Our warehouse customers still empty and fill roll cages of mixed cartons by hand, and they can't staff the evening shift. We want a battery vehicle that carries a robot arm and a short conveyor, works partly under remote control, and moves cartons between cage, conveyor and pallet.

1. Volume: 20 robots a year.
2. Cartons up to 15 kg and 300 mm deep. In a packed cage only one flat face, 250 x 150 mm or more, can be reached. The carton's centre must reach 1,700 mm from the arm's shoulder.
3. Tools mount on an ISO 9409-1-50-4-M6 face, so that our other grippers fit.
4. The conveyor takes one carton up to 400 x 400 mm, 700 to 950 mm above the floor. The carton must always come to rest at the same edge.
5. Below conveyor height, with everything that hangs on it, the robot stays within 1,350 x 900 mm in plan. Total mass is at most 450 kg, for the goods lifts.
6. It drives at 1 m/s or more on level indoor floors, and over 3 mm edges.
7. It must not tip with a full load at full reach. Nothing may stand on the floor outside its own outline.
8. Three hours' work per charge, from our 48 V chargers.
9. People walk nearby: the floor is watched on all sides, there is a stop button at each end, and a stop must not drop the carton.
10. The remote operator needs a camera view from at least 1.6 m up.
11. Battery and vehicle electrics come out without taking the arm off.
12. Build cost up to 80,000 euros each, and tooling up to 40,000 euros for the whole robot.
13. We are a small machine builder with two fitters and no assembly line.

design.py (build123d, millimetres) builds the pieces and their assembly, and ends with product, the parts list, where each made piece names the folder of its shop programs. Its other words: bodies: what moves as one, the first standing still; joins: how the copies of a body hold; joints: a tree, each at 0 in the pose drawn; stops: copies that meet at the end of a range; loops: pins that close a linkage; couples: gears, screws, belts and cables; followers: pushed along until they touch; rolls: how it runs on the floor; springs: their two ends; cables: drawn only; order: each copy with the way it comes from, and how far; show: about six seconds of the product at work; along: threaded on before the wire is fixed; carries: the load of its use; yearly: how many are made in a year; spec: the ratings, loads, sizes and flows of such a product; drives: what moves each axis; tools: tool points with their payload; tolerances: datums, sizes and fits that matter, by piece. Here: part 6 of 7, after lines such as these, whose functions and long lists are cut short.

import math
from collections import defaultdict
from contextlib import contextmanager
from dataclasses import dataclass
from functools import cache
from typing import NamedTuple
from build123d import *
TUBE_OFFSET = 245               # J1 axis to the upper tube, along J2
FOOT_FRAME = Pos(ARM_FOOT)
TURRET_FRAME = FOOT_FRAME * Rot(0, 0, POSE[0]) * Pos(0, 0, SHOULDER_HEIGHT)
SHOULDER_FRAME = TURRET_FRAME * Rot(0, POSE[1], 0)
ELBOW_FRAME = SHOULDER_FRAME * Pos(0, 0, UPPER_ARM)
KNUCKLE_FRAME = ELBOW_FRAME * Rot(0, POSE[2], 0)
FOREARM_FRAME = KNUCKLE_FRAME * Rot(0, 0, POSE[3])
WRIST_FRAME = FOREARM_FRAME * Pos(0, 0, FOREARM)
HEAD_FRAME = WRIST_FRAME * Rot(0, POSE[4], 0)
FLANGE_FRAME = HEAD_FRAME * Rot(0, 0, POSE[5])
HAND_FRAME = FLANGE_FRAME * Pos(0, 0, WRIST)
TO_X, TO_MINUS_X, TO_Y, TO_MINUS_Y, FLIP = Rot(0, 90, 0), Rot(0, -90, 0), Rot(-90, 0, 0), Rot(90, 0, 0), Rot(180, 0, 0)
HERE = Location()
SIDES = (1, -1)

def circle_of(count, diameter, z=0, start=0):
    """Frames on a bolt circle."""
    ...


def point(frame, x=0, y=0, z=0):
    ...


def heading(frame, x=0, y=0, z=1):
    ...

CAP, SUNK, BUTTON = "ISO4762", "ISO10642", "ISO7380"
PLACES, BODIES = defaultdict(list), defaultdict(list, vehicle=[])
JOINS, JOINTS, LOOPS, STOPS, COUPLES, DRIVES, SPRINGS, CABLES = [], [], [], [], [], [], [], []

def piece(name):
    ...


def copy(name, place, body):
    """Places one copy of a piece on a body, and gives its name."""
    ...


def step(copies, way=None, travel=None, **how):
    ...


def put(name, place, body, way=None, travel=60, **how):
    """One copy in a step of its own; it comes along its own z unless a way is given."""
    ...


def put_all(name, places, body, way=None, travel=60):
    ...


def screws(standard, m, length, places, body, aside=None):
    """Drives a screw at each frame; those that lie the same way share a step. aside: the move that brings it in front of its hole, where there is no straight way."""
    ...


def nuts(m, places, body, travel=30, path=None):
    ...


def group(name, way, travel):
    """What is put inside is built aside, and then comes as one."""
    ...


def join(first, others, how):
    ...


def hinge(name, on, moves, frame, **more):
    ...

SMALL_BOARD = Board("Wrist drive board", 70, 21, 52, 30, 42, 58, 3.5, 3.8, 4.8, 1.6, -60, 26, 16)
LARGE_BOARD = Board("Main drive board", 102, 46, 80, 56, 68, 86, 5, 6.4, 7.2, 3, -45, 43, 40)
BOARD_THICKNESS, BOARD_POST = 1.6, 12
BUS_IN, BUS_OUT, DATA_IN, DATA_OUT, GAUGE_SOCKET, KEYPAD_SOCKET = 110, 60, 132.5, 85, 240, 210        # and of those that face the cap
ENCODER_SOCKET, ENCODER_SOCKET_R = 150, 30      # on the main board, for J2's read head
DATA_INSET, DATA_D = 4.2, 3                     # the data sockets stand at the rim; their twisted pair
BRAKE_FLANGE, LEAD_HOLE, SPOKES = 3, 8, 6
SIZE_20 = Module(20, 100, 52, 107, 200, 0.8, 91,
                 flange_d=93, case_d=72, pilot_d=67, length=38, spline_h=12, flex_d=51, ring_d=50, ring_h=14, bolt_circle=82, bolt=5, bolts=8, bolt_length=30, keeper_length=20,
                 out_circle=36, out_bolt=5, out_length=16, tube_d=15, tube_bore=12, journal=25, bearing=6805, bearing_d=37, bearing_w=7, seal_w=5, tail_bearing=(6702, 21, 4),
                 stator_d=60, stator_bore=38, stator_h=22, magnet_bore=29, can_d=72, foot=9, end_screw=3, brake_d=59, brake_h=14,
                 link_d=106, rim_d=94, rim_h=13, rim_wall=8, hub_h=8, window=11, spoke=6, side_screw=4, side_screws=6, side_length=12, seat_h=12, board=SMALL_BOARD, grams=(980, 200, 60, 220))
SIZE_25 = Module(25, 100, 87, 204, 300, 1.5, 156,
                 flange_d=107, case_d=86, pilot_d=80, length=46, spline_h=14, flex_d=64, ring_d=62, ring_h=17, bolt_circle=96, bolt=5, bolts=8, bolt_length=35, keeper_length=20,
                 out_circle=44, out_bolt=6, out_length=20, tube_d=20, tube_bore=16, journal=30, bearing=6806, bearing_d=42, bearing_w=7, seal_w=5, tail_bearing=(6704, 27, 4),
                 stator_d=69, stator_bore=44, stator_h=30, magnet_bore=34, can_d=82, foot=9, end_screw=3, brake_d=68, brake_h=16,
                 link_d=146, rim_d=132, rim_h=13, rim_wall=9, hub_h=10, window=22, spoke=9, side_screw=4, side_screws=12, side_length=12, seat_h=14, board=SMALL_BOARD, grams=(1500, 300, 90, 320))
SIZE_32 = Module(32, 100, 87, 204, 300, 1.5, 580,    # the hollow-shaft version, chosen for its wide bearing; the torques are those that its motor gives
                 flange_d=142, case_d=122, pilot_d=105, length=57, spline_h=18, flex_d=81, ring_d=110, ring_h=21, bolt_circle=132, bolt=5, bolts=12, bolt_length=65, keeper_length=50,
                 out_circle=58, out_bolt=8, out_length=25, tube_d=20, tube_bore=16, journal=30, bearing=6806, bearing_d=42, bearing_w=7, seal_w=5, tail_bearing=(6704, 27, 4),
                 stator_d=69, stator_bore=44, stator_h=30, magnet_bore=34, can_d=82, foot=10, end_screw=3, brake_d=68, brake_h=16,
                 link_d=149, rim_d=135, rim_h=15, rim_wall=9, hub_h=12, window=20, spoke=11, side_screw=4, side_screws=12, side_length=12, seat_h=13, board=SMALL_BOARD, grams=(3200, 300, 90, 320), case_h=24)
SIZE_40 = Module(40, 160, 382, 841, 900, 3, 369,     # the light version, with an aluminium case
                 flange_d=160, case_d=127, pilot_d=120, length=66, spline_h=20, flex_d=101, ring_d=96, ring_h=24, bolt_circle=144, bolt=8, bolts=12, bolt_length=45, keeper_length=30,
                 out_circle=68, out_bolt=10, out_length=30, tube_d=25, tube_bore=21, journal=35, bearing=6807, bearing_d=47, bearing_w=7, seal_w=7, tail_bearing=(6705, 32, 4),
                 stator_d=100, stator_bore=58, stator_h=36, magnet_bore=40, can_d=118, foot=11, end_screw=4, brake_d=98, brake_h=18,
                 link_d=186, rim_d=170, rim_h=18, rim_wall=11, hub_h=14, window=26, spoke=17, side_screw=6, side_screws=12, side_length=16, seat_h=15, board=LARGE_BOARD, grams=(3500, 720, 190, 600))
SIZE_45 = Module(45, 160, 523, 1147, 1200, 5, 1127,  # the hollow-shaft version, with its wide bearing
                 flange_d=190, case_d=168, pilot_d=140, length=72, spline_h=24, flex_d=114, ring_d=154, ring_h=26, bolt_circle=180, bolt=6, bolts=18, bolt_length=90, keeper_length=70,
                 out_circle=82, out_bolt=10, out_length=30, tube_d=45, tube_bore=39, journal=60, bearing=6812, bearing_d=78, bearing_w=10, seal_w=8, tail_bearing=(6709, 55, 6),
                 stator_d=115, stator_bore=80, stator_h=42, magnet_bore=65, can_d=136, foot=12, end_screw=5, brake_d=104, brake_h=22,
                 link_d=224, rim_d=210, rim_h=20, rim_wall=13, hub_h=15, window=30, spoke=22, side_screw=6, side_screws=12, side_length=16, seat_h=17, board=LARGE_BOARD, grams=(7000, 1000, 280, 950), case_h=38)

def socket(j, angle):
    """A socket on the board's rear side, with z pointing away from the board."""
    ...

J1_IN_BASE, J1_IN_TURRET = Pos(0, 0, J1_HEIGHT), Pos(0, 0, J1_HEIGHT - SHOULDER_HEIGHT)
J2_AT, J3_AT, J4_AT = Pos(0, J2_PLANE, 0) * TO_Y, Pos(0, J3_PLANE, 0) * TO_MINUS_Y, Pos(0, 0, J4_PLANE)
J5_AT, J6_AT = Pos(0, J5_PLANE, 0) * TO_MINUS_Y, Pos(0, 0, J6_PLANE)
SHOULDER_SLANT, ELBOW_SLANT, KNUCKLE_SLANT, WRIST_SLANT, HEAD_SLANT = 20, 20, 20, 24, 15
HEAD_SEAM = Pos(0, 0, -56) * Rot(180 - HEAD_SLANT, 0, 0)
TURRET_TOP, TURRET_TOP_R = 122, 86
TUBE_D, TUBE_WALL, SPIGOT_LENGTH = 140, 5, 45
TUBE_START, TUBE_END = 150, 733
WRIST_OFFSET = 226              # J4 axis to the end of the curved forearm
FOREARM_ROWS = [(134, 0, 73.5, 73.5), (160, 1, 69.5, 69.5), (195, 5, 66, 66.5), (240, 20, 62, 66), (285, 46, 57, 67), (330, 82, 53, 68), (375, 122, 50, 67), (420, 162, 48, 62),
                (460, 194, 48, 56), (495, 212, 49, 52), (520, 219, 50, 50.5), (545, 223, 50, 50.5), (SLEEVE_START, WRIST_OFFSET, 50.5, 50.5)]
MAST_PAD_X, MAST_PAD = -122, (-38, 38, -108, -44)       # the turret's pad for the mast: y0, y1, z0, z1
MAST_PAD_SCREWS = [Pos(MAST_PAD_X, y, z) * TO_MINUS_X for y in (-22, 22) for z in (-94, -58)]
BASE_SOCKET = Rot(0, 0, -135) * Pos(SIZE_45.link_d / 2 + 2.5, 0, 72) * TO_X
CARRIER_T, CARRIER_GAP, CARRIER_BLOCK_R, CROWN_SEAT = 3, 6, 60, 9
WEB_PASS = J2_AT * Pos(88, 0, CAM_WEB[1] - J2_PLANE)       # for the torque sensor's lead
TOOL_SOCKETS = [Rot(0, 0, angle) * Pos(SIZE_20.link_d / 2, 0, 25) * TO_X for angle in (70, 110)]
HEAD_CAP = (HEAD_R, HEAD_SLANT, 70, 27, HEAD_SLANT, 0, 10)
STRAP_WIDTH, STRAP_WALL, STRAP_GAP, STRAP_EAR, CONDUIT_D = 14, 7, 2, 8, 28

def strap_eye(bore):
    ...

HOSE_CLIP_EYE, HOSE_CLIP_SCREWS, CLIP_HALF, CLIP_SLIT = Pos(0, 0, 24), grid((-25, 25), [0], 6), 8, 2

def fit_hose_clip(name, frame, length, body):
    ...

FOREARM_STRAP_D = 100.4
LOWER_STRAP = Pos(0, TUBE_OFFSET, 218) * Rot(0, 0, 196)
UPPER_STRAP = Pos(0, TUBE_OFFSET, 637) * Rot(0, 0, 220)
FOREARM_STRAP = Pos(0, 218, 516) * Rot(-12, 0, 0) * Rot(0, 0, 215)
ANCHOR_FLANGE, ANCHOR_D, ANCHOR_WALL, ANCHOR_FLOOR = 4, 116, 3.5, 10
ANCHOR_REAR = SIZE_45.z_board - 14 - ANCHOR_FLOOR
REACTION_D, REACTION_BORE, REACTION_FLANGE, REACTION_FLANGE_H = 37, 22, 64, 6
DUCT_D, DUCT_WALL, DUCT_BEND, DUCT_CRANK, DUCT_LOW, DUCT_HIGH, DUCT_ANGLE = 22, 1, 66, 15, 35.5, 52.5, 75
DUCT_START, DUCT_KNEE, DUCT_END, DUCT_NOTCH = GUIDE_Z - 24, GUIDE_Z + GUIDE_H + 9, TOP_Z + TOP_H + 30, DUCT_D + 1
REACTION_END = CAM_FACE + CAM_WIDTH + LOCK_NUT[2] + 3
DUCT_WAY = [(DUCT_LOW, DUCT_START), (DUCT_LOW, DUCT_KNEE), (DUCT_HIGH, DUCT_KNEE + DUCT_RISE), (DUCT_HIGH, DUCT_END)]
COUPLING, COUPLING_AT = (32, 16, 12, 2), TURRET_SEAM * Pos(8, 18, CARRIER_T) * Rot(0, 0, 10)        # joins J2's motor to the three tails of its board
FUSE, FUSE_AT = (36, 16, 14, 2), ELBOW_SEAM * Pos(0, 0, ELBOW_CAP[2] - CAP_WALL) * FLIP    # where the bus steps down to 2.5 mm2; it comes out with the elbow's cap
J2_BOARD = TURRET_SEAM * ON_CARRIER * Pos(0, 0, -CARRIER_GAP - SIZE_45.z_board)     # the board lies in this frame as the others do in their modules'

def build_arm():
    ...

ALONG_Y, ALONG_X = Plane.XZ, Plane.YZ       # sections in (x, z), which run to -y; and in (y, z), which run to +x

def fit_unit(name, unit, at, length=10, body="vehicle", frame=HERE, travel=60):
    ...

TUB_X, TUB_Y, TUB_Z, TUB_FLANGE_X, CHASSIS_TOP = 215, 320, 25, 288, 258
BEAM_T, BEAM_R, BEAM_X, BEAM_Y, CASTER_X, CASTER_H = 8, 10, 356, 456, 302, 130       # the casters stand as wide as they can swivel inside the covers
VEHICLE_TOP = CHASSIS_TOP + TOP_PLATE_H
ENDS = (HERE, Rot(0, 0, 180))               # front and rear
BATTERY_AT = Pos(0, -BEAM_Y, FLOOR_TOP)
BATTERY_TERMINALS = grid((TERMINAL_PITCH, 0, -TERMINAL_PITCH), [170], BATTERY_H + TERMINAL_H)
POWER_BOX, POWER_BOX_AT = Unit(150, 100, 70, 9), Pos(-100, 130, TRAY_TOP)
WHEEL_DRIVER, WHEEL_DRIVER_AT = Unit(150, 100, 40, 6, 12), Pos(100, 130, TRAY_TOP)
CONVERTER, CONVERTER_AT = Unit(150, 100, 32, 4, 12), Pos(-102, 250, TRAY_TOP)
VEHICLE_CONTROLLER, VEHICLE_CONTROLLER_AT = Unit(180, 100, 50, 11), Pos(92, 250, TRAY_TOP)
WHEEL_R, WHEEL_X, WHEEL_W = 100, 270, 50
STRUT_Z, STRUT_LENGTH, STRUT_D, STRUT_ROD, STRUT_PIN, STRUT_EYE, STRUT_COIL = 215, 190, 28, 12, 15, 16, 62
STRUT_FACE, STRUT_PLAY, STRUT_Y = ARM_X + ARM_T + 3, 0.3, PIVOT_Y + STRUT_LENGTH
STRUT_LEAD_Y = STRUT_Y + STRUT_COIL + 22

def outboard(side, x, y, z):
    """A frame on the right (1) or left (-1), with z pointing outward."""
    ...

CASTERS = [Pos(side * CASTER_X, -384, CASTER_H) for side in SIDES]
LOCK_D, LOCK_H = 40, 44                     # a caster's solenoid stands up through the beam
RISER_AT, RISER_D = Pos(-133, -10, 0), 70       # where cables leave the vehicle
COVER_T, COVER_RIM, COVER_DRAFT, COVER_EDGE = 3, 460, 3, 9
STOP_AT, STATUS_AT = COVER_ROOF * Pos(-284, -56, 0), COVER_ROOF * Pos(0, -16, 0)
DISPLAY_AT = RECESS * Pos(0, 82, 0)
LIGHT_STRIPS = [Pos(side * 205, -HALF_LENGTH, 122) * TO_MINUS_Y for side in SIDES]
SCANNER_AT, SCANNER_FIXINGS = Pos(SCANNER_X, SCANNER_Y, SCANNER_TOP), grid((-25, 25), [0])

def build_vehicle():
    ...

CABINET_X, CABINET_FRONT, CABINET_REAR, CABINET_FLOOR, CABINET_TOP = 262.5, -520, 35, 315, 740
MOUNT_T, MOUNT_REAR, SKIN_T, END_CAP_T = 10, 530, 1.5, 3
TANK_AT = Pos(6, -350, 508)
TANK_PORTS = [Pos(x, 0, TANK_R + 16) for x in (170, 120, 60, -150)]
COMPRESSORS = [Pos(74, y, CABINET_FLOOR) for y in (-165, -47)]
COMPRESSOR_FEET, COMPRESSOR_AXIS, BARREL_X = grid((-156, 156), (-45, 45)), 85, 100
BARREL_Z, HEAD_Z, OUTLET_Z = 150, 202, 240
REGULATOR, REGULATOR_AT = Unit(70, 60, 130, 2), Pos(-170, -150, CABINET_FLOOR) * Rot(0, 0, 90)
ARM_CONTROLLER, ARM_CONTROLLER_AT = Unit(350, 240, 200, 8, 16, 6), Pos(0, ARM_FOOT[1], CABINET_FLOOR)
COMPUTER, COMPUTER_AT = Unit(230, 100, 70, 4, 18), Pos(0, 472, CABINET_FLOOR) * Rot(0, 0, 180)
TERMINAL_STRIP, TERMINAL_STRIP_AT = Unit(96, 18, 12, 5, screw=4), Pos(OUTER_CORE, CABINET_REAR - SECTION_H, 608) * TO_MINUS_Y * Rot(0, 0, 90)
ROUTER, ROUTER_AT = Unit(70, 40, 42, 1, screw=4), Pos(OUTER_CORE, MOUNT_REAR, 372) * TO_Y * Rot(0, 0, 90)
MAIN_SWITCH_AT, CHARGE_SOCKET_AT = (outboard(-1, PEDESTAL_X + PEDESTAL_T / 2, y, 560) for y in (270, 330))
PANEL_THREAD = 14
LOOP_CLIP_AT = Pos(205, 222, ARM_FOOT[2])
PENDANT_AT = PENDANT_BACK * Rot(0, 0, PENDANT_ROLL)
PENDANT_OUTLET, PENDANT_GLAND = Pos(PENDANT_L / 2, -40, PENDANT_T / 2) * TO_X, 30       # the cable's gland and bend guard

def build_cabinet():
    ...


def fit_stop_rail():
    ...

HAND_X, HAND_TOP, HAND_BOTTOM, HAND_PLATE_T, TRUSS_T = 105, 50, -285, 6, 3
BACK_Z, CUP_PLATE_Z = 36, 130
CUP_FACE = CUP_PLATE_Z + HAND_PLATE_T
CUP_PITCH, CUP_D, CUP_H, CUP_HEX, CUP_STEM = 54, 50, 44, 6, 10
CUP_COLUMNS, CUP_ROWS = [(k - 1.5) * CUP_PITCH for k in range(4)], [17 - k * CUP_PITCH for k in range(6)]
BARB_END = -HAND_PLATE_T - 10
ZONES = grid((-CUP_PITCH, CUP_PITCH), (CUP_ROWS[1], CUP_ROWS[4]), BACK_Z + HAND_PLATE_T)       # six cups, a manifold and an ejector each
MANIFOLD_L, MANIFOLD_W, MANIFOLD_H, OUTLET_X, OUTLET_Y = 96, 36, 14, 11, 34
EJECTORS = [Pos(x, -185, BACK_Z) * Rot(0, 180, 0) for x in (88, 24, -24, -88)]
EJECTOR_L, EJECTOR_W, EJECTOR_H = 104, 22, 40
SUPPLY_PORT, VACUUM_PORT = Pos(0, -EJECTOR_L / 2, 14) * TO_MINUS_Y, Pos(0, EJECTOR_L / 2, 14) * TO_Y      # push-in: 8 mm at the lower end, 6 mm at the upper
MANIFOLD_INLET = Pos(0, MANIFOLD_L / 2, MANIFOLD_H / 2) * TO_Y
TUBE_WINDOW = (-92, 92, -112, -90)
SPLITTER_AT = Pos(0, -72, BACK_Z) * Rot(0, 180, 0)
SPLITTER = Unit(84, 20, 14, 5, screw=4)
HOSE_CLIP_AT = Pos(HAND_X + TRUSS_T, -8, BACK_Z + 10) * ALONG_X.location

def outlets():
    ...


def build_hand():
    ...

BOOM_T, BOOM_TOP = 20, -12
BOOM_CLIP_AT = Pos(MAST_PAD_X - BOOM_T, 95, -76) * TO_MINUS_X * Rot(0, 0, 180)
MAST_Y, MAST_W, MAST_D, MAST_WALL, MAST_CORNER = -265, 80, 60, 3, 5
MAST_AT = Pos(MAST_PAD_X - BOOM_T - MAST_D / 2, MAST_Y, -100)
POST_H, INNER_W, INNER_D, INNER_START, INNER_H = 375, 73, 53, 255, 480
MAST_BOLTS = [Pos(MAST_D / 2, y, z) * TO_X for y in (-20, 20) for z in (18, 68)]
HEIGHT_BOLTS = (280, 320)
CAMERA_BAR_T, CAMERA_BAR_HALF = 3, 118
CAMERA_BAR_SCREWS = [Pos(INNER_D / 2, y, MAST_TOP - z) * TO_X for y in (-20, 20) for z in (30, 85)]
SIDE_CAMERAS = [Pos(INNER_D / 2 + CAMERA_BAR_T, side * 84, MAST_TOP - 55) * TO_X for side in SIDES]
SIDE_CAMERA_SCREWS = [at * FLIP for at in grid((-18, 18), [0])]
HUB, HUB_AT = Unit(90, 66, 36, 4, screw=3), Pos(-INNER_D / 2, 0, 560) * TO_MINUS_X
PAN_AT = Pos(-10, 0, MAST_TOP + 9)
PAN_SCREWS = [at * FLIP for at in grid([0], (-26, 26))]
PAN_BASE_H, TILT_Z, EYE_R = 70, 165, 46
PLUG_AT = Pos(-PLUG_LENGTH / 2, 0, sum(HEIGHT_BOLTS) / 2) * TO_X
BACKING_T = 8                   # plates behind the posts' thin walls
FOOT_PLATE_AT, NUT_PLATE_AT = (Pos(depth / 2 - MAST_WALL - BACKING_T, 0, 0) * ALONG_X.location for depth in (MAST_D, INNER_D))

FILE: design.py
def build_mast():
    frame, body = TURRET_FRAME * MAST_AT, "turret"
    rear = heading(frame, -1, 0, 0)
    put("Boom", TURRET_FRAME * Pos(MAST_PAD_X - BOOM_T, 0, 0) * ALONG_X.location, body, rear, 20)
    screws(CAP, 8, 35, [TURRET_FRAME * at * Pos(0, 0, BOOM_T) for at in MAST_PAD_SCREWS], body)
    fit_hose_clip("Hose clip", TURRET_FRAME * BOOM_CLIP_AT, 12, body)
    with group("mast", rear, 30):
        post = put("Mast post", frame, body)
        join(post, put("Mast foot plate", frame * FOOT_PLATE_AT, body, [0, 0, -1], 90), "glue")
        join(post, put("Mast collar", frame * Pos(0, 0, POST_H), body, travel=40), "glue")
        with group("inner post", [0, 0, 1], 150):
            join(put("Inner mast post", frame, body), put("Mast nut plate", frame * NUT_PLATE_AT, body, [0, 0, 1], 110), "glue")
            put("Mast plug", frame * PLUG_AT, body, [0, 0, -1], 90)
        screws(CAP, 6, 70, [frame * Pos(MAST_D / 2, 0, z) * TO_X for z in HEIGHT_BOLTS], body)
        nuts(6, [frame * Pos(-MAST_D / 2, 0, z) * TO_MINUS_X for z in HEIGHT_BOLTS], body)
        fit_unit("Camera hub", HUB, HUB_AT, 8, body, frame, 10)
        with group("camera bar", heading(frame, 1, 0, 0), 100):
            put("Camera bar", frame, body)
            put_all("Side camera", [frame * at for at in SIDE_CAMERAS], body, travel=10)
            screws(CAP, 4, 8, [frame * camera * at * Pos(0, 0, CAMERA_BAR_T) for camera in SIDE_CAMERAS for at in SIDE_CAMERA_SCREWS], body)
            pan, tilt = frame * PAN_AT, frame * PAN_AT * Pos(0, 0, TILT_Z)
            base, yoke, eye = step([copy("Pan base", pan, body), copy("Pan yoke", pan, "camera pan"), copy("Camera eye", tilt, "camera tilt")], [0, 0, 1], 10)
            screws(BUTTON, 4, 8, [pan * at * Pos(0, 0, CAMERA_BAR_T) for at in PAN_SCREWS], body)
        screws(CAP, 5, 14, [frame * at * Pos(0, 0, CAMERA_BAR_T) for at in CAMERA_BAR_SCREWS], body)
    screws(CAP, 6, 30, [frame * at * Pos(0, 0, -MAST_WALL - BACKING_T) * FLIP for at in MAST_BOLTS], body)
    hinge("camera pan", body, "camera pan", pan, range=[-90, 90])
    hinge("camera tilt", "camera pan", "camera tilt", tilt * TO_Y, range=[-30, 50])
    DRIVES.extend([{"joint": "camera pan", "by": [base, yoke], "rated": 1, "peak": 2, "speed": 120, "brake": False},
                   {"joint": "camera tilt", "by": [yoke, eye], "rated": 1, "peak": 2, "speed": 120, "brake": False}])


# ================================================================ Cables and hoses (inside the covers

BLACK, RED, WHITE, GREY, BLUE, MAGENTA = "black rubber", "#a3202a rubber", "#dcdcd8 rubber", "#6d7074 rubber", "#2347b5 plastic", "#b3207c plastic"


def on(body, frame, *points):
    """Corners of a cable's way."""
    return [(body, (frame * Pos(p)).position) for p in points]


def out_of(body, frame, lead):
    """A cable leaves a socket along the frame's z."""
    return on(body, frame, (0, 0, 0), (0, 0, lead))


def into(body, frame, lead):
    return out_of(body, frame, lead)[::-1]


def fixed(*points):
    return on("vehicle", HERE, *points)


def cable(d, finish, *stretches):
    """Lays a cable through corners, each rounded as widely as its two runs allow."""
    bodies, places = zip(*[corner for stretch in stretches for corner in stretch])
    runs = [b - a for a, b in zip(places, places[1:])]
    ways = [run.normalized() for run in runs]
    turns = [0, *[math.tan(math.radians(a.get_angle(b)) / 2) for a, b in zip(ways, ways[1:])], 0]
    radii = [run.length / max(a + b, 1e-6) for run, a, b in zip(runs, turns, turns[1:])]
    stations = [(bodies[0], places[0], ways[0])]
    for k in range(1, len(runs)):
        reach = min(radii[k - 1], radii[k]) * turns[k]
        stations += [(bodies[k], places[k] - ways[k - 1] * reach, ways[k - 1]), (bodies[k], places[k] + ways[k] * reach, ways[k])]
    stations.append((bodies[-1], places[-1], ways[-1]))
    kept = [here for here, before in zip(stations[1:-1], stations) if min((here[1] - before[1]).length, (here[1] - places[-1]).length) > 1]
    CABLES.append({"d": d, "finish": finish, "through": [[body, [round(v, 2) for v in at], [round(v, 4) for v in way]] for body, at, way in [stations[0], *kept, stations[-1]]]})


def terminals(unit, at):
    return [at * unit.terminal(k) for k in range(unit.terminals)]


def rise(terminal, z):
    """From an upright terminal to the height z."""
    return out_of("vehicle", terminal, z - terminal.position.Z)


def hop(d, finish, first, second, z, *between):
    cable(d, finish, rise(first, z), fixed(*between), rise(second, z)[::-1])


VEHICLE_IO, POWER_IO, CONVERTER_IO = terminals(VEHICLE_CONTROLLER, VEHICLE_CONTROLLER_AT), terminals(POWER_BOX, POWER_BOX_AT), terminals(CONVERTER, CONVERTER_AT)
COMPUTER_IO = terminals(COMPUTER, COMPUTER_AT)


def wire_vehicle():
    battery, driver = [BATTERY_AT * at for at in BATTERY_TERMINALS], terminals(WHEEL_DRIVER, WHEEL_DRIVER_AT)
    hop(9, RED, battery[2], POWER_IO[7], 222)
    hop(9, BLACK, battery[1], POWER_IO[8], 222)
    hop(4, GREY, battery[0], VEHICLE_IO[2], 236)
    hop(9, BLACK, POWER_IO[6], driver[0], 165)
    hop(6, BLACK, POWER_IO[5], CONVERTER_IO[0], 160)
    hop(4, GREY, POWER_IO[4], VEHICLE_IO[0], 185)
    hop(5, RED, CONVERTER_IO[3], VEHICLE_IO[1], 136)
    hop(4, GREY, driver[3], VEHICLE_IO[4], 140)
    for terminal, side, hand, z in ((driver[2], 1, "right", 180), (driver[1], -1, "left", 200)):
        cable(8, BLACK, rise(terminal, z), into(f"{hand} swing arm", Pos(side * 66, 0, WHEEL_R + 36), z - WHEEL_R - 36))
        coil = Pos(side * (STRUT_FACE + STRUT_EYE / 2), STRUT_Y + STRUT_COIL, STRUT_Z) * TO_Y
        cable(4, BLACK, rise(driver[4], STRUT_Z), fixed((side * (TUB_X - 30), STRUT_LEAD_Y, STRUT_Z)), into(f"{hand} lock", coil, STRUT_LEAD_Y - coil.position.Y))
    for end, inputs, release, z in ((ENDS[0], VEHICLE_IO[5:8], driver[4], 228), (ENDS[1], VEHICLE_IO[8:], driver[5], 205)):
        def window(x):
            return on("vehicle", end, (x, -TUB_Y + 40, z), (x, -BEAM_Y - 5, z))

        cable(5, BLACK, rise(inputs[0], z), window(100), into("vehicle", end * SCANNER_AT * Pos(0, 10, 0), 66))
        for caster in CASTERS:
            x = math.copysign(170, caster.position.X)
            cable(4, BLACK, rise(release, 216), on("vehicle", end, (x, -TUB_Y + 40, 216), (x, caster.position.Y, 216)), into("vehicle", end * caster * Pos(0, 0, LOCK_H), 42))
        cable(5, GREY, rise(inputs[1], z), window(10), into("vehicle", end * DISPLAY_AT * FLIP, 22))
        cable(5, RED, rise(inputs[2], z), window(-150), on("vehicle", end, (-160, -500, 195)), into("vehicle", end * STOP_AT * Pos(0, 0, -COVER_T - 26) * FLIP, 35))
        cable(2.5, BLACK, out_of("vehicle", end * DISPLAY_AT * Pos(0, 6, 0) * FLIP, 20), into("vehicle", end * STATUS_AT * FLIP, 25))
        for strip, side in zip(LIGHT_STRIPS, SIDES):
            cable(2.5, BLACK, out_of("vehicle", end * DISPLAY_AT * Pos(side * 6, -2, 0) * FLIP, 22), on("vehicle", end, (side * 130, -505, 135)), into("vehicle", end * strip * FLIP, 35))


def riser(terminal, z, x, y, top):
    """From a terminal in the tub, up through the riser's hole."""
    x, y, _ = RISER_AT.position + Vector(x, y)
    return rise(terminal, z) + fixed(*[(x, y, h) for h in (z, CHASSIS_TOP, CABINET_FLOOR) if h < top], (x, y, top))


def wire_cabinet():
    arm, strip, regulator = terminals(ARM_CONTROLLER, ARM_CONTROLLER_AT), terminals(TERMINAL_STRIP, TERMINAL_STRIP_AT), terminals(REGULATOR, REGULATOR_AT)
    ports, gap = [TANK_AT * at for at in TANK_PORTS], (VEHICLE_TOP + CABINET_FLOOR - MOUNT_T) / 2
    cable(10, BLACK, riser(POWER_IO[3], 175, -12, 10, 568), fixed((-40, 50, 568)), rise(arm[1], 568)[::-1])
    cable(5, RED, riser(CONVERTER_IO[2], 152, 22, -2, 548), fixed((-56, 45, 548)), rise(arm[0], 548)[::-1])
    cable(8, GREY, riser(VEHICLE_IO[3], 215, 12, 14, 556), fixed((-24, 45, 556)), rise(arm[2], 556)[::-1])
    cable(6, RED, riser(CONVERTER_IO[1], 145, -22, -8, 400), fixed((-195, 30, 400), (-195, 510, 440)), rise(COMPUTER_IO[3], 440)[::-1])
    for d, terminal, socket_at, offset, x in ((7, POWER_IO[0], CHARGE_SOCKET_AT, (-4, 24), -166), (4, POWER_IO[1], MAIN_SWITCH_AT, (-18, -20), -180)):
        cable(d, BLACK, riser(terminal, 235, *offset, 560), fixed((x, 70, 560)), into("vehicle", socket_at * Pos(0, 0, -PANEL_THREAD) * FLIP, x - socket_at.position.X - PANEL_THREAD))
    cable(6, BLUE, rise(arm[3], 560), fixed((-8, 420, 570)), rise(COMPUTER_IO[2], 520)[::-1])
    cable(5, WHITE, rise(COMPUTER_IO[0], 440), fixed((150, 600, 440), (252, 625, 420)), into("vehicle", ROUTER_AT * ROUTER.terminal(0), 35))
    # Loose wiring at the cabinet's open side
    cable(8, BLACK, riser(POWER_IO[2], 200, 5, -16, gap), fixed((310, -40, gap), (305, 0, 400), (300, -85, 510)), into("vehicle", strip[0], 85))
    for pump, terminal, sag in zip(COMPRESSORS, strip[1:], (430, 400)):
        for finish, aside in ((RED, 3), (BLACK, -3)):
            cable(3.5, finish, out_of("vehicle", terminal * Pos(0, aside, 0), 75), fixed((290 + aside, -60, 520), (292 + aside, -25, sag), (275, pump.position.Y + aside, sag - 40)),
                  into("vehicle", pump * Pos(0, aside, 0) * outboard(1, 147, 0, COMPRESSOR_AXIS), 25))
    cable(4, WHITE, out_of("vehicle", strip[3], 60), fixed((275, -120, 610), (270, -220, 625), (230, -260, 690), (ports[2].position.X, -290, 690)), into("vehicle", ports[2], 42))
    cable(5, WHITE, out_of("vehicle", strip[4], 30), fixed((290, -20, 665), (290, 70, 665), (280, 150, 545), (150, 150, 555)), rise(arm[6], 555)[::-1])
    cable(8, BLACK, out_of("vehicle", PENDANT_AT * PENDANT_OUTLET * Pos(0, 0, PENDANT_GLAND), 20), fixed((345, 340, 275), (420, 360, 310), (410, 295, 385), (392, 185, 530), (372, 45, 610), (340, -50, 560), (335, -45, 400),
          (350, 10, 275), (300, 75, 300), (250, 95, 450), (250, 125, 565), (150, 172, 565)), rise(arm[5], 565)[::-1])
    for aside in (3, -3):       # the two wires of the first compressor's thermal cut-out
        cable(2.5, WHITE, out_of("vehicle", COMPRESSORS[0] * outboard(1, 142, 10 + aside, 30), 60), fixed((285, -60, 300 + 3 * aside), (290, aside, 320), (285 + aside, -20, 480)), into("vehicle", strip[3] * Pos(0, aside, 0), 55))
    # The arm's cable arches round the base
    cable(13, BLACK, rise(arm[4], 571), fixed((8, 20, 571), (150, 25, 600), (165, 55, 690), (165, 64, 832), (-10, 64, 840), (-190, 80, 800)), into("vehicle", FOOT_FRAME * BASE_SOCKET * Pos(0, 0, 26), 75))
    # Compressed air
    for pump, port in zip(COMPRESSORS, ports):
        hop(10, BLUE if port is ports[0] else BLACK, pump * Pos(BARREL_X, 0, OUTLET_Z), port, 684)
    hop(10, BLUE, ports[3], regulator[0], 684)
    # The hose and the ejectors' lead are clamped on the pedestal; 600 mm of loop follow J1 through its range
    for d, finish, aside, start in ((10, BLACK, -2, rise(regulator[1], 590) + fixed((-60, -20, 660))), (4, GREY, 5, rise(arm[7], 545) + fixed((56, 10, 545), (120, 10, 640)))):
        cable(d, finish, start, fixed((LOOP_CLIP_AT.position.X + aside, 48, 660)), on("vehicle", LOOP_CLIP_AT * HOSE_CLIP_EYE, (aside, -100, 0), (aside, 10, 0), (aside, 210, 0)), fixed((110 + aside, 440 + aside, 740), (112 + aside, 322, 745), (175 + aside, 225, 770)),
              into("turret", TURRET_FRAME * CONDUIT_START * FLIP * Pos(0, aside, 0), 50))


def strand(way, across, over):
    """The corners of a core that runs beside a way."""
    runs = [(b - a).normalized() for (_, a), (_, b) in zip(way, way[1:])]
    aside, found = Plane((0, 0, 0), z_dir=runs[0]).from_local_coords((across, over)), []
    for (body, at), before, after in zip(way, runs[:1] + runs, runs + runs[-1:]):
        mitre = aside - before * (aside.dot(before + after) / before.dot(before + after))
        found.append((body, at + mitre))
        aside = mitre - after * mitre.dot(after)
    return found


def bus(d, first, way, last, fuse=None):
    """Two 48 V cores side by side, and the data pair in the groove between them; first and last are the ends at the power and the data plug. fuse: the ways into and out of a fuse in the red core, next to the first plug."""
    middle, rise = first[0] + way + last[0], math.sqrt((d + DATA_D) ** 2 - d ** 2) / 2
    red, black = (strand(middle, side * d / 2, 0) for side in SIDES)
    for stretches in ((red[:2], fuse[0]), (fuse[1], red[2:])) if fuse else ((red,),):
        cable(d, RED, *stretches)
    cable(d, BLACK, black)
    cable(DATA_D, GREY, first[1], strand(middle, 0, rise)[2:-2], last[1])


def bus_out(j, frame, body, lead):
    return [out_of(body, frame * socket(j, angle), lead) for angle in (BUS_OUT, DATA_OUT)]


def bus_in(j, frame, body, lead):
    return [into(body, frame * socket(j, angle), lead) for angle in (BUS_IN, DATA_IN)]


def into_tube(j, frame, body, lead, x=0, y=2):
    """From behind the board round into the hollow shaft."""
    return on(body, frame, (x, y, j.z_board - BOARD_THICKNESS - lead), (x, y, j.z_board + 20))


def motor_lead(j, frame, body):
    """From the stator through the brake's groove."""
    lead, plug = j.lead_circle / 2, j.board.socket_circle / 2
    return on(body, frame, (lead, 0, j.z_stator), (lead, 0, j.z_plate - 8), (plug, 0, j.z_board + 8), (plug, 0, j.z_board))


def wire_gauges(j, out_frame, out_body, *way_back):
    r, top = j.window_circle / 2, j.hub_h + 1
    gauges, corners = circle_of(SPOKES, j.window_circle, top + 0.6), circle_of(SPOKES, j.window_circle / math.cos(math.pi / SPOKES), top + 0.6, 180 / SPOKES)
    cable(1.2, WHITE, on(out_body, out_frame, *[point(at) for at in (gauges[1], *corners[1:], gauges[0])]))
    cable(2, WHITE, on(out_body, out_frame, (r, 0, top)), *way_back)


def wire_module(j, frame, out_frame, body, out_body):
    brake, over, x = -min(j.board.socket_circle, j.brake_d - 4) / 2, j.hub_h + j.out_bolt + 4, j.tube_bore / 2 - 1.5
    cable(j.board.lead_d, RED, motor_lead(j, frame, body))
    cable(2, GREY, on(body, frame, (brake, 0, j.z_brake), (brake, 0, j.z_board)))
    wire_gauges(j, out_frame, out_body, on(out_body, out_frame, (j.window_circle / 2, 0, over), (0, -x, over), (0, -x, j.hub_h), (0, -x, -20)),
                on(body, frame, (0, -x, j.z_board + 20), (0, -x, j.z_board - 14)), into(body, frame * socket(j, GAUGE_SOCKET), 12.4))


def wire_j2():
    """All of J2's leads come out behind the anchor cup, and up to its board under the crown."""
    j, frame, out_frame, board = SIZE_45, TURRET_FRAME * J2_AT, SHOULDER_FRAME * J2_AT, TURRET_FRAME * J2_BOARD
    plug, over, behind_cup = j.board.socket_circle / 2, j.z_board + CARRIER_GAP + CARRIER_T + COUPLING[2] / 2, ANCHOR_REAR - 16

    def turret(*points):
        return on("turret", TURRET_FRAME, *points)

    ends = [TURRET_FRAME * COUPLING_AT * outboard(side, COUPLING[0] / 2, 0, COUPLING[2] / 2) for side in SIDES]
    cable(j.board.lead_d, RED, motor_lead(j, frame, "turret"), on("turret", frame, (plug, 0, ANCHOR_REAR + 5), (plug, 0, behind_cup)), turret((plug, -86, 50), (25, -50, 84)),
          on("turret", board, (0, 0, j.z_board - 32), (0, 0, over)), turret((48, -16, TURRET_TOP + 9)), into("turret", ends[0], 24))
    cable(j.board.lead_d, RED, out_of("turret", ends[1], 3), on("turret", board, (plug, 0, over), (plug, 0, j.z_board)))
    cable(2, GREY, on("turret", frame, (-plug, 0, j.z_brake), (-plug, 0, ANCHOR_REAR), (-plug, 0, behind_cup)), turret((-plug, -80, 50), (-30, -30, 90)),
          on("turret", board, (-6, 6, j.z_board - 24), (-6, 6, over), (-plug, 0, over), (-plug, 0, j.z_board)))
    encoder = board * Rot(0, 0, ENCODER_SOCKET) * Pos(ENCODER_SOCKET_R, 0, j.z_board - BOARD_THICKNESS) * FLIP
    cable(3.5, GREY, on("turret", frame, (8 - plug, 0, j.z_board - BOARD_THICKNESS), (5 - plug, 0, ANCHOR_REAR + ANCHOR_FLOOR), (5 - plug, 0, behind_cup + 4)), turret((-30, -84, 70)), into("turret", encoder, 28))
    wire_gauges(j, out_frame, "upper arm", on("upper arm", out_frame, (j.window_circle / 2, 0, 30)), on("upper arm", SHOULDER_FRAME * WEB_PASS, (0, 0, -32), (0, 0, 35)),
                on("upper arm", out_frame, (60, 0, REACTION_END + 22), (8, 0, REACTION_END + 22), (8, 0, REACTION_END)), on("turret", frame, (6, -6, ANCHOR_REAR - REACTION_FLANGE_H), (6, -6, ANCHOR_REAR - 22)),
                turret((20, -88, 62), (44, -50, 92)), into("turret", board * socket(j, GAUGE_SOCKET), 24))


def wire_arm():
    j1, j2, j3, j4, j5, j6 = FOOT_FRAME * J1_IN_BASE, TURRET_FRAME * J2_AT, ELBOW_FRAME * J3_AT, KNUCKLE_FRAME * J4_AT, WRIST_FRAME * J5_AT, HEAD_FRAME * J6_AT
    wire_module(SIZE_45, j1, TURRET_FRAME * J1_IN_TURRET, "vehicle", "turret")
    wire_j2()
    wire_module(SIZE_40, j3, KNUCKLE_FRAME * J3_AT, "upper arm", "knuckle")
    wire_module(SIZE_32, j4, FOREARM_FRAME * J4_AT, "knuckle", "forearm")
    wire_module(SIZE_25, j5, HEAD_FRAME * J5_AT, "forearm", "head")
    wire_module(SIZE_20, j6, FLANGE_FRAME * J6_AT, "head", "hand")

    big, small, inlet = LARGE_BOARD.core_d, SMALL_BOARD.core_d, FOOT_FRAME * BASE_SOCKET * Pos(0, 0, -8) * FLIP
    bus(big, [out_of("vehicle", inlet * Pos(0, y, 0), 24) for y in (0, 7)], on("vehicle", FOOT_FRAME, (-60, -57, -30), (-70, 10, -30)), bus_in(SIZE_45, j1, "vehicle", 45))
    bus(big, bus_out(SIZE_45, j1, "vehicle", 45), into_tube(SIZE_45, j1, "vehicle", 45) + on("turret", TURRET_FRAME, (0, 0, -160), (0, 0, -84), (82, -28, -84), (82, -28, 35), (50, -50, 70)),
        bus_in(SIZE_45, TURRET_FRAME * J2_BOARD, "turret", 44))
    duct = on("upper arm", SHOULDER_FRAME * Pos(0, TUBE_OFFSET, 0) * Rot(0, 0, DUCT_ANGLE), (DUCT_LOW, 0, 80), *[(r, 0, z) for r, z in DUCT_WAY[1:-1]], (DUCT_HIGH, 0, DUCT_END), (DUCT_HIGH, 0, DUCT_END + 8),
              (DUCT_HIGH - 8, 0, DUCT_END + 30), (DUCT_HIGH - 8, 0, TUBE_END + 30))
    bus(big, bus_out(SIZE_45, TURRET_FRAME * J2_BOARD, "turret", 46), on("turret", TURRET_FRAME, (-28, -92, 60)) + on("turret", j2, (0, 0, ANCHOR_REAR - 25), (0, 0, ANCHOR_REAR - 4))
        + on("upper arm", SHOULDER_FRAME * J2_AT, (0, 0, REACTION_END), (0, 0, REACTION_END + 24)) + duct + on("upper arm", ELBOW_FRAME, (0, 314, -20)), bus_in(SIZE_40, j3, "upper arm", 42))
    fuse = [ELBOW_FRAME * FUSE_AT * outboard(side, FUSE[0] / 2, 0, FUSE[2] / 2) for side in SIDES]
    bus(small, bus_out(SIZE_40, j3, "upper arm", 40), into_tube(SIZE_40, j3, "upper arm", 40) + on("knuckle", KNUCKLE_FRAME, (0, 120, 0), (0, 86, 0), (0, 54, 0), (32, 44, -66)), bus_in(SIZE_32, j4, "knuckle", 32),
        (into("upper arm", fuse[0], 18), out_of("upper arm", fuse[1], 32)))
    bus(small, bus_out(SIZE_32, j4, "knuckle", 26), into_tube(SIZE_32, j4, "knuckle", 26) + on("forearm", FOREARM_FRAME, (0, 2, 90), (0, 2, 130), *[(0, y, z) for z, y, *_ in FOREARM_ROWS[2::3]])
        + on("forearm", WRIST_FRAME, (0, WRIST_OFFSET, -105), (0, 280, -45), (0, 300, 0)), bus_in(SIZE_25, j5, "forearm", 34))
    bus(small, bus_out(SIZE_25, j5, "forearm", 26), into_tube(SIZE_25, j5, "forearm", 26) + on("head", HEAD_FRAME, (0, 150, 2), (0, 112, 2), (0, 46, 0), (24, 38, -45), (24, 30, -78)), bus_in(SIZE_20, j6, "head", 32))
    for at, x in zip(TOOL_SOCKETS, (2, -2)):
        cable(3.5, GREY, out_of("head", j6 * socket(SIZE_20, DATA_OUT) * Pos(0, x, 0), 22), into_tube(SIZE_20, j6, "head", 22, x, 1),
              on("hand", FLANGE_FRAME * J6_AT, (x, 1, -20), (x, 1, SIZE_20.hub_h), (x, 1, at.position.Z)), on("hand", FLANGE_FRAME * J6_AT * at, (0, 0, -8)))
    cable(3, GREY, out_of("head", j6 * socket(SIZE_20, KEYPAD_SOCKET), 30), into("head", HEAD_FRAME * HEAD_SEAM * Rot(HEAD_SLANT, 0, 0) * Pos(0, 0, HEAD_CAP[2]) * FLIP, 22))

    lower, upper = (SHOULDER_FRAME * at * Pos(strap_eye(TUBE_D), 0, 0) for at in (LOWER_STRAP, UPPER_STRAP))
    front = FOREARM_FRAME * FOREARM_STRAP * Pos(strap_eye(FOREARM_STRAP_D), 0, 0)
    # Clamped at both ends, the conduit slides in the straps' eyes; its loop beside the turret gives J2 and J3 their 300 mm
    cable(CONDUIT_D, BLACK, out_of("turret", TURRET_FRAME * CONDUIT_START, 40), on("turret", TURRET_FRAME, (LOOP_X, -80, BOOM_CLIP_AT.position.Z), (LOOP_X, -80, 100)), on("upper arm", lower, (0, 0, -100), (0, 0, 0), (0, 0, 70)), on("upper arm", upper, (0, 0, -70), (0, 0, 0), (0, 0, 55)),
          on("upper arm", SHOULDER_FRAME, (-118, 130, 830), (-70, 85, 985)), on("forearm", FOREARM_FRAME, (-12, 146, 70), (-64, 150, 330)), on("forearm", front, (0, 0, -70), (0, 0, 0), (0, 0, 25)),
          on("forearm", FOREARM_FRAME, (-101, 180, 625), (-116, 215, 720)), on("hand", HAND_FRAME, (60, 225, 50), (140, 130, 150)), into("hand", HAND_FRAME * CONDUIT_END, 115))


CONDUIT_START = BOOM_CLIP_AT * HOSE_CLIP_EYE * TO_Y * Pos(0, 0, -25)
LOOP_X = CONDUIT_START.position.X
CONDUIT_END = HOSE_CLIP_AT * HOSE_CLIP_EYE * TO_Y * Pos(0, 0, -15)

def wire_hand():
    def hand(*points):
        return on("hand", HAND_FRAME, *points)

    splitter = terminals(SPLITTER, HAND_FRAME * SPLITTER_AT)
    cable(10, MAGENTA, out_of("hand", HAND_FRAME * CONDUIT_END * FLIP, 45), hand((100, -75, -45)), into("hand", splitter[2], 52))
    for zone in ZONES:
        x, y, _ = zone.position
        for outlet in outlets():
            u, v, _ = outlet.position
            cup = Pos(x + u / OUTLET_X * CUP_PITCH / 2, y + v / OUTLET_Y * CUP_PITCH, CUP_FACE + BARB_END) * FLIP
            cable(6, MAGENTA, out_of("hand", HAND_FRAME * zone * outlet, 15), into("hand", HAND_FRAME * cup, 15))
    # Every ejector is fed at its lower end. From their upper ends the outer two draw on the upper zones, over the hand's top, and the inner two on the lower zones, through the window
    window = sum(TUBE_WINDOW[2:]) / 2
    for ejector, feed in zip(EJECTORS, [splitter[k] for k in (0, 1, 3, 4)]):
        x = ejector.position.X
        side, outer = math.copysign(1, x), abs(x) > CUP_PITCH
        vacuum, inlet = ejector * VACUUM_PORT, Pos(side * CUP_PITCH, CUP_ROWS[1 if outer else 4], BACK_Z + HAND_PLATE_T) * MANIFOLD_INLET
        turn = HAND_TOP + 25 if outer else window
        cable(6, MAGENTA, out_of("hand", HAND_FRAME * vacuum, turn - vacuum.position.Y), into("hand", HAND_FRAME * inlet, turn - inlet.position.Y))
        # The feeds come down between the ejectors, and sweep across under them
        down, low = side * (56 if outer else 8), HAND_BOTTOM - (12 if outer else 2)
        cable(8, MAGENTA, out_of("hand", feed, 48), hand((down, -150, -38), (down, low, -30)), into("hand", HAND_FRAME * ejector * SUPPLY_PORT, (ejector * SUPPLY_PORT).position.Y - low))
        plug = FLANGE_FRAME * J6_AT * TOOL_SOCKETS[side < 0] * Pos(side * (2 * outer - 1), 0, 11)
        cable(3, BLACK if outer else WHITE, out_of("hand", plug, 22), hand((side * 85, 70, -15), (side * 95, -40, -25)), into("hand", HAND_FRAME * ejector * Pos(0, 35, EJECTOR_H), 20))
    supplies = [HAND_FRAME * ejector * Pos(0, 20, EJECTOR_H) for ejector in EJECTORS]
    cable(4, GREY, out_of("hand", HAND_FRAME * CONDUIT_END * FLIP * Pos(0, 8, 0), 110), hand((128, -165, -30)), into("hand", supplies[0] * Pos(-4, 0, 0), 26))
    for first, second in zip(supplies, supplies[1:]):
        cable(4, GREY, out_of("hand", first * Pos(4, 0, 0), 20), into("hand", second * Pos(-4, 0, 0), 20))


def wire_mast():
    frame = TURRET_FRAME * MAST_AT
    hub = terminals(HUB, frame * HUB_AT)
    # Tied along the boom, the camera's cable leaves the turret beside the hose; the bight behind the pedestal follows J1
    cable(7, BLACK, rise(COMPUTER_IO[1], 560), fixed((200, 560, 560), (320, 570, 330), (305, 470, 370), (280, 450, 515), (262, 340, 680)),
          on("turret", TURRET_FRAME, (LOOP_X, 130, -116), (LOOP_X + 16, 40, -116), (LOOP_X + 16, -120, -116)), on("turret", frame, (-45, 25, -30), (-45, 25, 300), (-125, 0, 450)), into("turret", hub[0], 45))
    for camera, terminal, side in zip(SIDE_CAMERAS, hub[1:], SIDES):
        cable(4.5, BLACK, out_of("turret", terminal, 35), on("turret", frame, (-95, side * 95, 560), (-50, side * 120, 690)), into("turret", frame * camera * FLIP, 45))
    cable(4.5, RED, out_of("turret", hub[3], 45), on("turret", frame, (-125, 0, 700)), into("turret", frame * PAN_AT * Pos(-36, 0, 25) * TO_MINUS_X, 60))


# ================================================================ The whole robot

def arm_at(*angles):
    return {f"J{axis}": angle for axis, angle in enumerate(angles, 1)}


WHEELS = build_vehicle()
build_cabinet()
BALANCE_FOLLOWER = build_arm()
CUP_PLATE = build_hand()
build_mast()
fit_stop_rail()
for wire_up in (wire_vehicle, wire_cabinet, wire_arm, wire_hand, wire_mast):
    wire_up()

if __name__ == "__main__":
    assembly = Compound(children=[
        *[at * piece("Tub") for at in PLACES["Tub"]],  # Tub
        *[at * piece("Caster beam") for at in PLACES["Caster beam"]],  # Caster beam
        *[at * piece("Pivot pin") for at in PLACES["Pivot pin"]],  # Pivot pin
        *[at * piece("Right swing arm") for at in PLACES["Right swing arm"]],  # Right swing arm
        *[at * piece("Pivot hub") for at in PLACES["Pivot hub"]],  # Pivot hub
        *[at * piece("Cap screw M6x14") for at in PLACES["Cap screw M6x14"]],  # Cap screw M6x14
        *[at * piece("Large washer M12") for at in PLACES["Large washer M12"]],  # Large washer M12
        *[at * piece("Cap screw M12x80") for at in PLACES["Cap screw M12x80"]],  # Cap screw M12x80
        *[at * piece("Nut M12") for at in PLACES["Nut M12"]],  # Nut M12
        *[at * piece("Wheel motor") for at in PLACES["Wheel motor"]],  # Wheel motor
        *[at * piece("Wheel motor output") for at in PLACES["Wheel motor output"]],  # Wheel motor output
        *[at * piece("Cap screw M8x16") for at in PLACES["Cap screw M8x16"]],  # Cap screw M8x16
        *[at * piece("Wheel spring") for at in PLACES["Wheel spring"]],  # Wheel spring
        *[at * piece("Bump stop") for at in PLACES["Bump stop"]],  # Bump stop
        *[at * piece("Spring guide") for at in PLACES["Spring guide"]],  # Spring guide
        *[at * piece("Heavy washer M6") for at in PLACES["Heavy washer M6"]],  # Heavy washer M6
        *[at * piece("Cap screw M6x12") for at in PLACES["Cap screw M6x12"]],  # Cap screw M6x12
        *[at * piece("Lock cylinder post") for at in PLACES["Lock cylinder post"]],  # Lock cylinder post
        *[at * piece("Lock cylinder pin") for at in PLACES["Lock cylinder pin"]],  # Lock cylinder pin
        *[at * piece("Lock cylinder") for at in PLACES["Lock cylinder"]],  # Lock cylinder
        *[at * piece("Lock cylinder rod") for at in PLACES["Lock cylinder rod"]],  # Lock cylinder rod
        *[at * piece("Large washer M8") for at in PLACES["Large washer M8"]],  # Large washer M8
        *[at * piece("Cap screw M8x55") for at in PLACES["Cap screw M8x55"]],  # Cap screw M8x55
        *[at * piece("Cap screw M8x30") for at in PLACES["Cap screw M8x30"]],  # Cap screw M8x30
        *[at * piece("Nut M8") for at in PLACES["Nut M8"]],  # Nut M8
        *[at * piece("Wheel rim") for at in PLACES["Wheel rim"]],  # Wheel rim
        *[at * piece("Tyre") for at in PLACES["Tyre"]],  # Tyre
        *[at * piece("Cap screw M8x20") for at in PLACES["Cap screw M8x20"]],  # Cap screw M8x20
        *[at * piece("Left swing arm") for at in PLACES["Left swing arm"]],  # Left swing arm
        *[at * piece("Caster plate") for at in PLACES["Caster plate"]],  # Caster plate
        *[at * piece("Caster fork") for at in PLACES["Caster fork"]],  # Caster fork
        *[at * piece("Caster wheel") for at in PLACES["Caster wheel"]],  # Caster wheel
        *[at * piece("Vehicle top plate") for at in PLACES["Vehicle top plate"]],  # Vehicle top plate
        *[at * piece("Riser grommet") for at in PLACES["Riser grommet"]],  # Riser grommet
        *[at * piece("Cap screw M6x16") for at in PLACES["Cap screw M6x16"]],  # Cap screw M6x16
        *[at * piece("Battery") for at in PLACES["Battery"]],  # Battery
        *[at * piece("Electrics tray") for at in PLACES["Electrics tray"]],  # Electrics tray
        *[at * piece("Power box") for at in PLACES["Power box"]],  # Power box
        *[at * piece("Cap screw M5x8") for at in PLACES["Cap screw M5x8"]],  # Cap screw M5x8
        *[at * piece("Wheel driver") for at in PLACES["Wheel driver"]],  # Wheel driver
        *[at * piece("Converter") for at in PLACES["Converter"]],  # Converter
        *[at * piece("Vehicle controller") for at in PLACES["Vehicle controller"]],  # Vehicle controller
        *[at * piece("Battery retainer") for at in PLACES["Battery retainer"]],  # Battery retainer
        *[at * piece("Scanner bracket") for at in PLACES["Scanner bracket"]],  # Scanner bracket
        *[at * piece("Laser scanner") for at in PLACES["Laser scanner"]],  # Laser scanner
        *[at * piece("Cap screw M5x10") for at in PLACES["Cap screw M5x10"]],  # Cap screw M5x10
        *[at * piece("Skirt hanger") for at in PLACES["Skirt hanger"]],  # Skirt hanger
        *[at * piece("Skirt standoff") for at in PLACES["Skirt standoff"]],  # Skirt standoff
        *[at * piece("Nut M6") for at in PLACES["Nut M6"]],  # Nut M6
        *[at * piece("End standoff") for at in PLACES["End standoff"]],  # End standoff
        *[at * piece("End cover") for at in PLACES["End cover"]],  # End cover
        *[at * piece("Stop button") for at in PLACES["Stop button"]],  # Stop button
        *[at * piece("Stop knob") for at in PLACES["Stop knob"]],  # Stop knob
        *[at * piece("Ring nut M22") for at in PLACES["Ring nut M22"]],  # Ring nut M22
        *[at * piece("Display") for at in PLACES["Display"]],  # Display
        *[at * piece("Display glass") for at in PLACES["Display glass"]],  # Display glass
        *[at * piece("Cap screw M4x8") for at in PLACES["Cap screw M4x8"]],  # Cap screw M4x8
        *[at * piece("Status bar") for at in PLACES["Status bar"]],  # Status bar
        *[at * piece("Light strip") for at in PLACES["Light strip"]],  # Light strip
        *[at * piece("Large washer M6") for at in PLACES["Large washer M6"]],  # Large washer M6
        *[at * piece("Button screw M6x12") for at in PLACES["Button screw M6x12"]],  # Button screw M6x12
        *[at * piece("Side standoff") for at in PLACES["Side standoff"]],  # Side standoff
        *[at * piece("Side cover") for at in PLACES["Side cover"]],  # Side cover
        *[at * piece("Button screw M5x8") for at in PLACES["Button screw M5x8"]],  # Button screw M5x8
        *[at * piece("Spacer") for at in PLACES["Spacer"]],  # Spacer
        *[at * piece("Mounting plate") for at in PLACES["Mounting plate"]],  # Mounting plate
        *[at * piece("Cabinet post") for at in PLACES["Cabinet post"]],  # Cabinet post
        *[at * piece("Slot nut") for at in PLACES["Slot nut"]],  # Slot nut
        *[at * piece("Router post") for at in PLACES["Router post"]],  # Router post
        *[at * piece("Cap screw M5x25") for at in PLACES["Cap screw M5x25"]],  # Cap screw M5x25
        *[at * piece("Right pedestal wall") for at in PLACES["Right pedestal wall"]],  # Right pedestal wall
        *[at * piece("Weld nut") for at in PLACES["Weld nut"]],  # Weld nut
        *[at * piece("Left pedestal wall") for at in PLACES["Left pedestal wall"]],  # Left pedestal wall
        *[at * piece("Cap screw M8x60") for at in PLACES["Cap screw M8x60"]],  # Cap screw M8x60
        *[at * piece("Cross wall") for at in PLACES["Cross wall"]],  # Cross wall
        *[at * piece("Pedestal plate") for at in PLACES["Pedestal plate"]],  # Pedestal plate
        *[at * piece("Arm controller") for at in PLACES["Arm controller"]],  # Arm controller
        *[at * piece("Cap screw M8x35") for at in PLACES["Cap screw M8x35"]],  # Cap screw M8x35
        *[at * piece("Computer") for at in PLACES["Computer"]],  # Computer
        *[at * piece("Cap screw M5x12") for at in PLACES["Cap screw M5x12"]],  # Cap screw M5x12
        *[at * piece("Loop clip") for at in PLACES["Loop clip"]],  # Loop clip
        *[at * piece("Cap screw M4x20") for at in PLACES["Cap screw M4x20"]],  # Cap screw M4x20
        *[at * piece("Nut M4") for at in PLACES["Nut M4"]],  # Nut M4
        *[at * piece("Cap screw M3x12") for at in PLACES["Cap screw M3x12"]],  # Cap screw M3x12
        *[at * piece("Main switch") for at in PLACES["Main switch"]],  # Main switch
        *[at * piece("Charging socket") for at in PLACES["Charging socket"]],  # Charging socket
        *[at * piece("Foot dowel") for at in PLACES["Foot dowel"]],  # Foot dowel
        *[at * piece("Gusset") for at in PLACES["Gusset"]],  # Gusset
        *[at * piece("Button screw M4x10") for at in PLACES["Button screw M4x10"]],  # Button screw M4x10
        *[at * piece("Tank angle") for at in PLACES["Tank angle"]],  # Tank angle
        *[at * piece("Air tank") for at in PLACES["Air tank"]],  # Air tank
        *[at * piece("Compressor") for at in PLACES["Compressor"]],  # Compressor
        *[at * piece("Filter regulator") for at in PLACES["Filter regulator"]],  # Filter regulator
        *[at * piece("Router") for at in PLACES["Router"]],  # Router
        *[at * piece("Side rail") for at in PLACES["Side rail"]],  # Side rail
        *[at * piece("Cross rail") for at in PLACES["Cross rail"]],  # Cross rail
        *[at * piece("Countersunk screw M5x35") for at in PLACES["Countersunk screw M5x35"]],  # Countersunk screw M5x35
        *[at * piece("End cap") for at in PLACES["End cap"]],  # End cap
        *[at * piece("Top sheet") for at in PLACES["Top sheet"]],  # Top sheet
        *[at * piece("Button screw M5x55") for at in PLACES["Button screw M5x55"]],  # Button screw M5x55
        *[at * piece("Terminal strip") for at in PLACES["Terminal strip"]],  # Terminal strip
        *[at * piece("Front panel") for at in PLACES["Front panel"]],  # Front panel
        *[at * piece("Button screw M4x6") for at in PLACES["Button screw M4x6"]],  # Button screw M4x6
        *[at * piece("Pendant bracket") for at in PLACES["Pendant bracket"]],  # Pendant bracket
        *[at * piece("Pendant") for at in PLACES["Pendant"]],  # Pendant
        *[at * piece("Pendant screen") for at in PLACES["Pendant screen"]],  # Pendant screen
        *[at * piece("Pendant stop collar") for at in PLACES["Pendant stop collar"]],  # Pendant stop collar
        *[at * piece("Pendant stop knob") for at in PLACES["Pendant stop knob"]],  # Pendant stop knob
        *[at * piece("Deck foot") for at in PLACES["Deck foot"]],  # Deck foot
        *[at * piece("Cap screw M4x10") for at in PLACES["Cap screw M4x10"]],  # Cap screw M4x10
        *[at * piece("Deck leg") for at in PLACES["Deck leg"]],  # Deck leg
        *[at * piece("Button screw M4x8") for at in PLACES["Button screw M4x8"]],  # Button screw M4x8
        *[at * piece("Deck bar") for at in PLACES["Deck bar"]],  # Deck bar
        *[at * piece("Button screw M6x16") for at in PLACES["Button screw M6x16"]],  # Button screw M6x16
        *[at * piece("Deck plate") for at in PLACES["Deck plate"]],  # Deck plate
        *[at * piece("Button screw M5x14") for at in PLACES["Button screw M5x14"]],  # Button screw M5x14
        *[at * piece("Nut M5") for at in PLACES["Nut M5"]],  # Nut M5
        *[at * piece("Wheel track") for at in PLACES["Wheel track"]],  # Wheel track
        *[at * piece("Short wheel track") for at in PLACES["Short wheel track"]],  # Short wheel track
        *[at * piece("Row of track wheels") for at in PLACES["Row of track wheels"]],  # Row of track wheels
        *[at * piece("Short row of track wheels") for at in PLACES["Short row of track wheels"]],  # Short row of track wheels
        *[at * piece("Cap screw M3x6") for at in PLACES["Cap screw M3x6"]],  # Cap screw M3x6
        *[at * piece("Roller cradle") for at in PLACES["Roller cradle"]],  # Roller cradle
        *[at * piece("Cross roller axle") for at in PLACES["Cross roller axle"]],  # Cross roller axle
        *[at * piece("Cross roller") for at in PLACES["Cross roller"]],  # Cross roller
        *[at * piece("Base") for at in PLACES["Base"]],  # Base
        *[at * piece("Cap screw M10x35") for at in PLACES["Cap screw M10x35"]],  # Cap screw M10x35
        *[at * piece("Base socket") for at in PLACES["Base socket"]],  # Base socket
        *[at * piece("Motor housing 45") for at in PLACES["Motor housing 45"]],  # Motor housing 45
        *[at * piece("Stator 45") for at in PLACES["Stator 45"]],  # Stator 45
        *[at * piece("Bearing 6812 outer ring") for at in PLACES["Bearing 6812 outer ring"]],  # Bearing 6812 outer ring
        *[at * piece("Bearing 6812 inner ring") for at in PLACES["Bearing 6812 inner ring"]],  # Bearing 6812 inner ring
        *[at * piece("Rotor shaft 45") for at in PLACES["Rotor shaft 45"]],  # Rotor shaft 45
        *[at * piece("Rotor 45") for at in PLACES["Rotor 45"]],  # Rotor 45
        *[at * piece("End plate 45") for at in PLACES["End plate 45"]],  # End plate 45
        *[at * piece("Lead sleeve") for at in PLACES["Lead sleeve"]],  # Lead sleeve
        *[at * piece("Brake hub 45") for at in PLACES["Brake hub 45"]],  # Brake hub 45
        *[at * piece("Brake 45") for at in PLACES["Brake 45"]],  # Brake 45
        *[at * piece("Brake disc 45") for at in PLACES["Brake disc 45"]],  # Brake disc 45
        *[at * piece("Cap screw M5x20") for at in PLACES["Cap screw M5x20"]],  # Cap screw M5x20
        *[at * piece("Heat block 45") for at in PLACES["Heat block 45"]],  # Heat block 45
        *[at * piece("Cap screw M5x40") for at in PLACES["Cap screw M5x40"]],  # Cap screw M5x40
        *[at * piece("Main drive board pad") for at in PLACES["Main drive board pad"]],  # Main drive board pad
        *[at * piece("Shaft seal 45") for at in PLACES["Shaft seal 45"]],  # Shaft seal 45
        *[at * piece("Wave generator 45") for at in PLACES["Wave generator 45"]],  # Wave generator 45
        *[at * piece("Circular spline 45") for at in PLACES["Circular spline 45"]],  # Circular spline 45
        *[at * piece("Roller outer ring 45") for at in PLACES["Roller outer ring 45"]],  # Roller outer ring 45
        *[at * piece("Roller inner ring 45") for at in PLACES["Roller inner ring 45"]],  # Roller inner ring 45
        *[at * piece("Flexspline 45") for at in PLACES["Flexspline 45"]],  # Flexspline 45
        *[at * piece("Reducer O-ring 45") for at in PLACES["Reducer O-ring 45"]],  # Reducer O-ring 45
        *[at * piece("Output tube 45") for at in PLACES["Output tube 45"]],  # Output tube 45
        *[at * piece("V-ring 45") for at in PLACES["V-ring 45"]],  # V-ring 45
        *[at * piece("Cap screw M6x70") for at in PLACES["Cap screw M6x70"]],  # Cap screw M6x70
        *[at * piece("Bearing 6709 outer ring") for at in PLACES["Bearing 6709 outer ring"]],  # Bearing 6709 outer ring
        *[at * piece("Bearing 6709 inner ring") for at in PLACES["Bearing 6709 inner ring"]],  # Bearing 6709 inner ring
        *[at * piece("Rotor encoder ring 45") for at in PLACES["Rotor encoder ring 45"]],  # Rotor encoder ring 45
        *[at * piece("Output encoder ring 45") for at in PLACES["Output encoder ring 45"]],  # Output encoder ring 45
        *[at * piece("Board standoff") for at in PLACES["Board standoff"]],  # Board standoff
        *[at * piece("Main drive board") for at in PLACES["Main drive board"]],  # Main drive board
        *[at * piece("Cap screw M3x8") for at in PLACES["Cap screw M3x8"]],  # Cap screw M3x8
        *[at * piece("Cap screw M6x90") for at in PLACES["Cap screw M6x90"]],  # Cap screw M6x90
        *[at * piece("Torque sensor 45") for at in PLACES["Torque sensor 45"]],  # Torque sensor 45
        *[at * piece("Strain gauge") for at in PLACES["Strain gauge"]],  # Strain gauge
        *[at * piece("Cable sleeve 45") for at in PLACES["Cable sleeve 45"]],  # Cable sleeve 45
        *[at * piece("Cap screw M10x30") for at in PLACES["Cap screw M10x30"]],  # Cap screw M10x30
        *[at * piece("Turret") for at in PLACES["Turret"]],  # Turret
        *[at * piece("Countersunk screw M6x16") for at in PLACES["Countersunk screw M6x16"]],  # Countersunk screw M6x16
        *[at * piece("Gap band 45") for at in PLACES["Gap band 45"]],  # Gap band 45
        *[at * piece("Anchor dowel") for at in PLACES["Anchor dowel"]],  # Anchor dowel
        *[at * piece("Encoder read head") for at in PLACES["Encoder read head"]],  # Encoder read head
        *[at * piece("Anchor cup") for at in PLACES["Anchor cup"]],  # Anchor cup
        *[at * piece("Reaction tube") for at in PLACES["Reaction tube"]],  # Reaction tube
        *[at * piece("Reaction dowel") for at in PLACES["Reaction dowel"]],  # Reaction dowel
        *[at * piece("Board carrier") for at in PLACES["Board carrier"]],  # Board carrier
        *[at * piece("Carrier block") for at in PLACES["Carrier block"]],  # Carrier block
        *[at * piece("Board spacer") for at in PLACES["Board spacer"]],  # Board spacer
        *[at * piece("Motor coupling") for at in PLACES["Motor coupling"]],  # Motor coupling
        *[at * piece("Turret crown") for at in PLACES["Turret crown"]],  # Turret crown
        *[at * piece("Turret lid") for at in PLACES["Turret lid"]],  # Turret lid
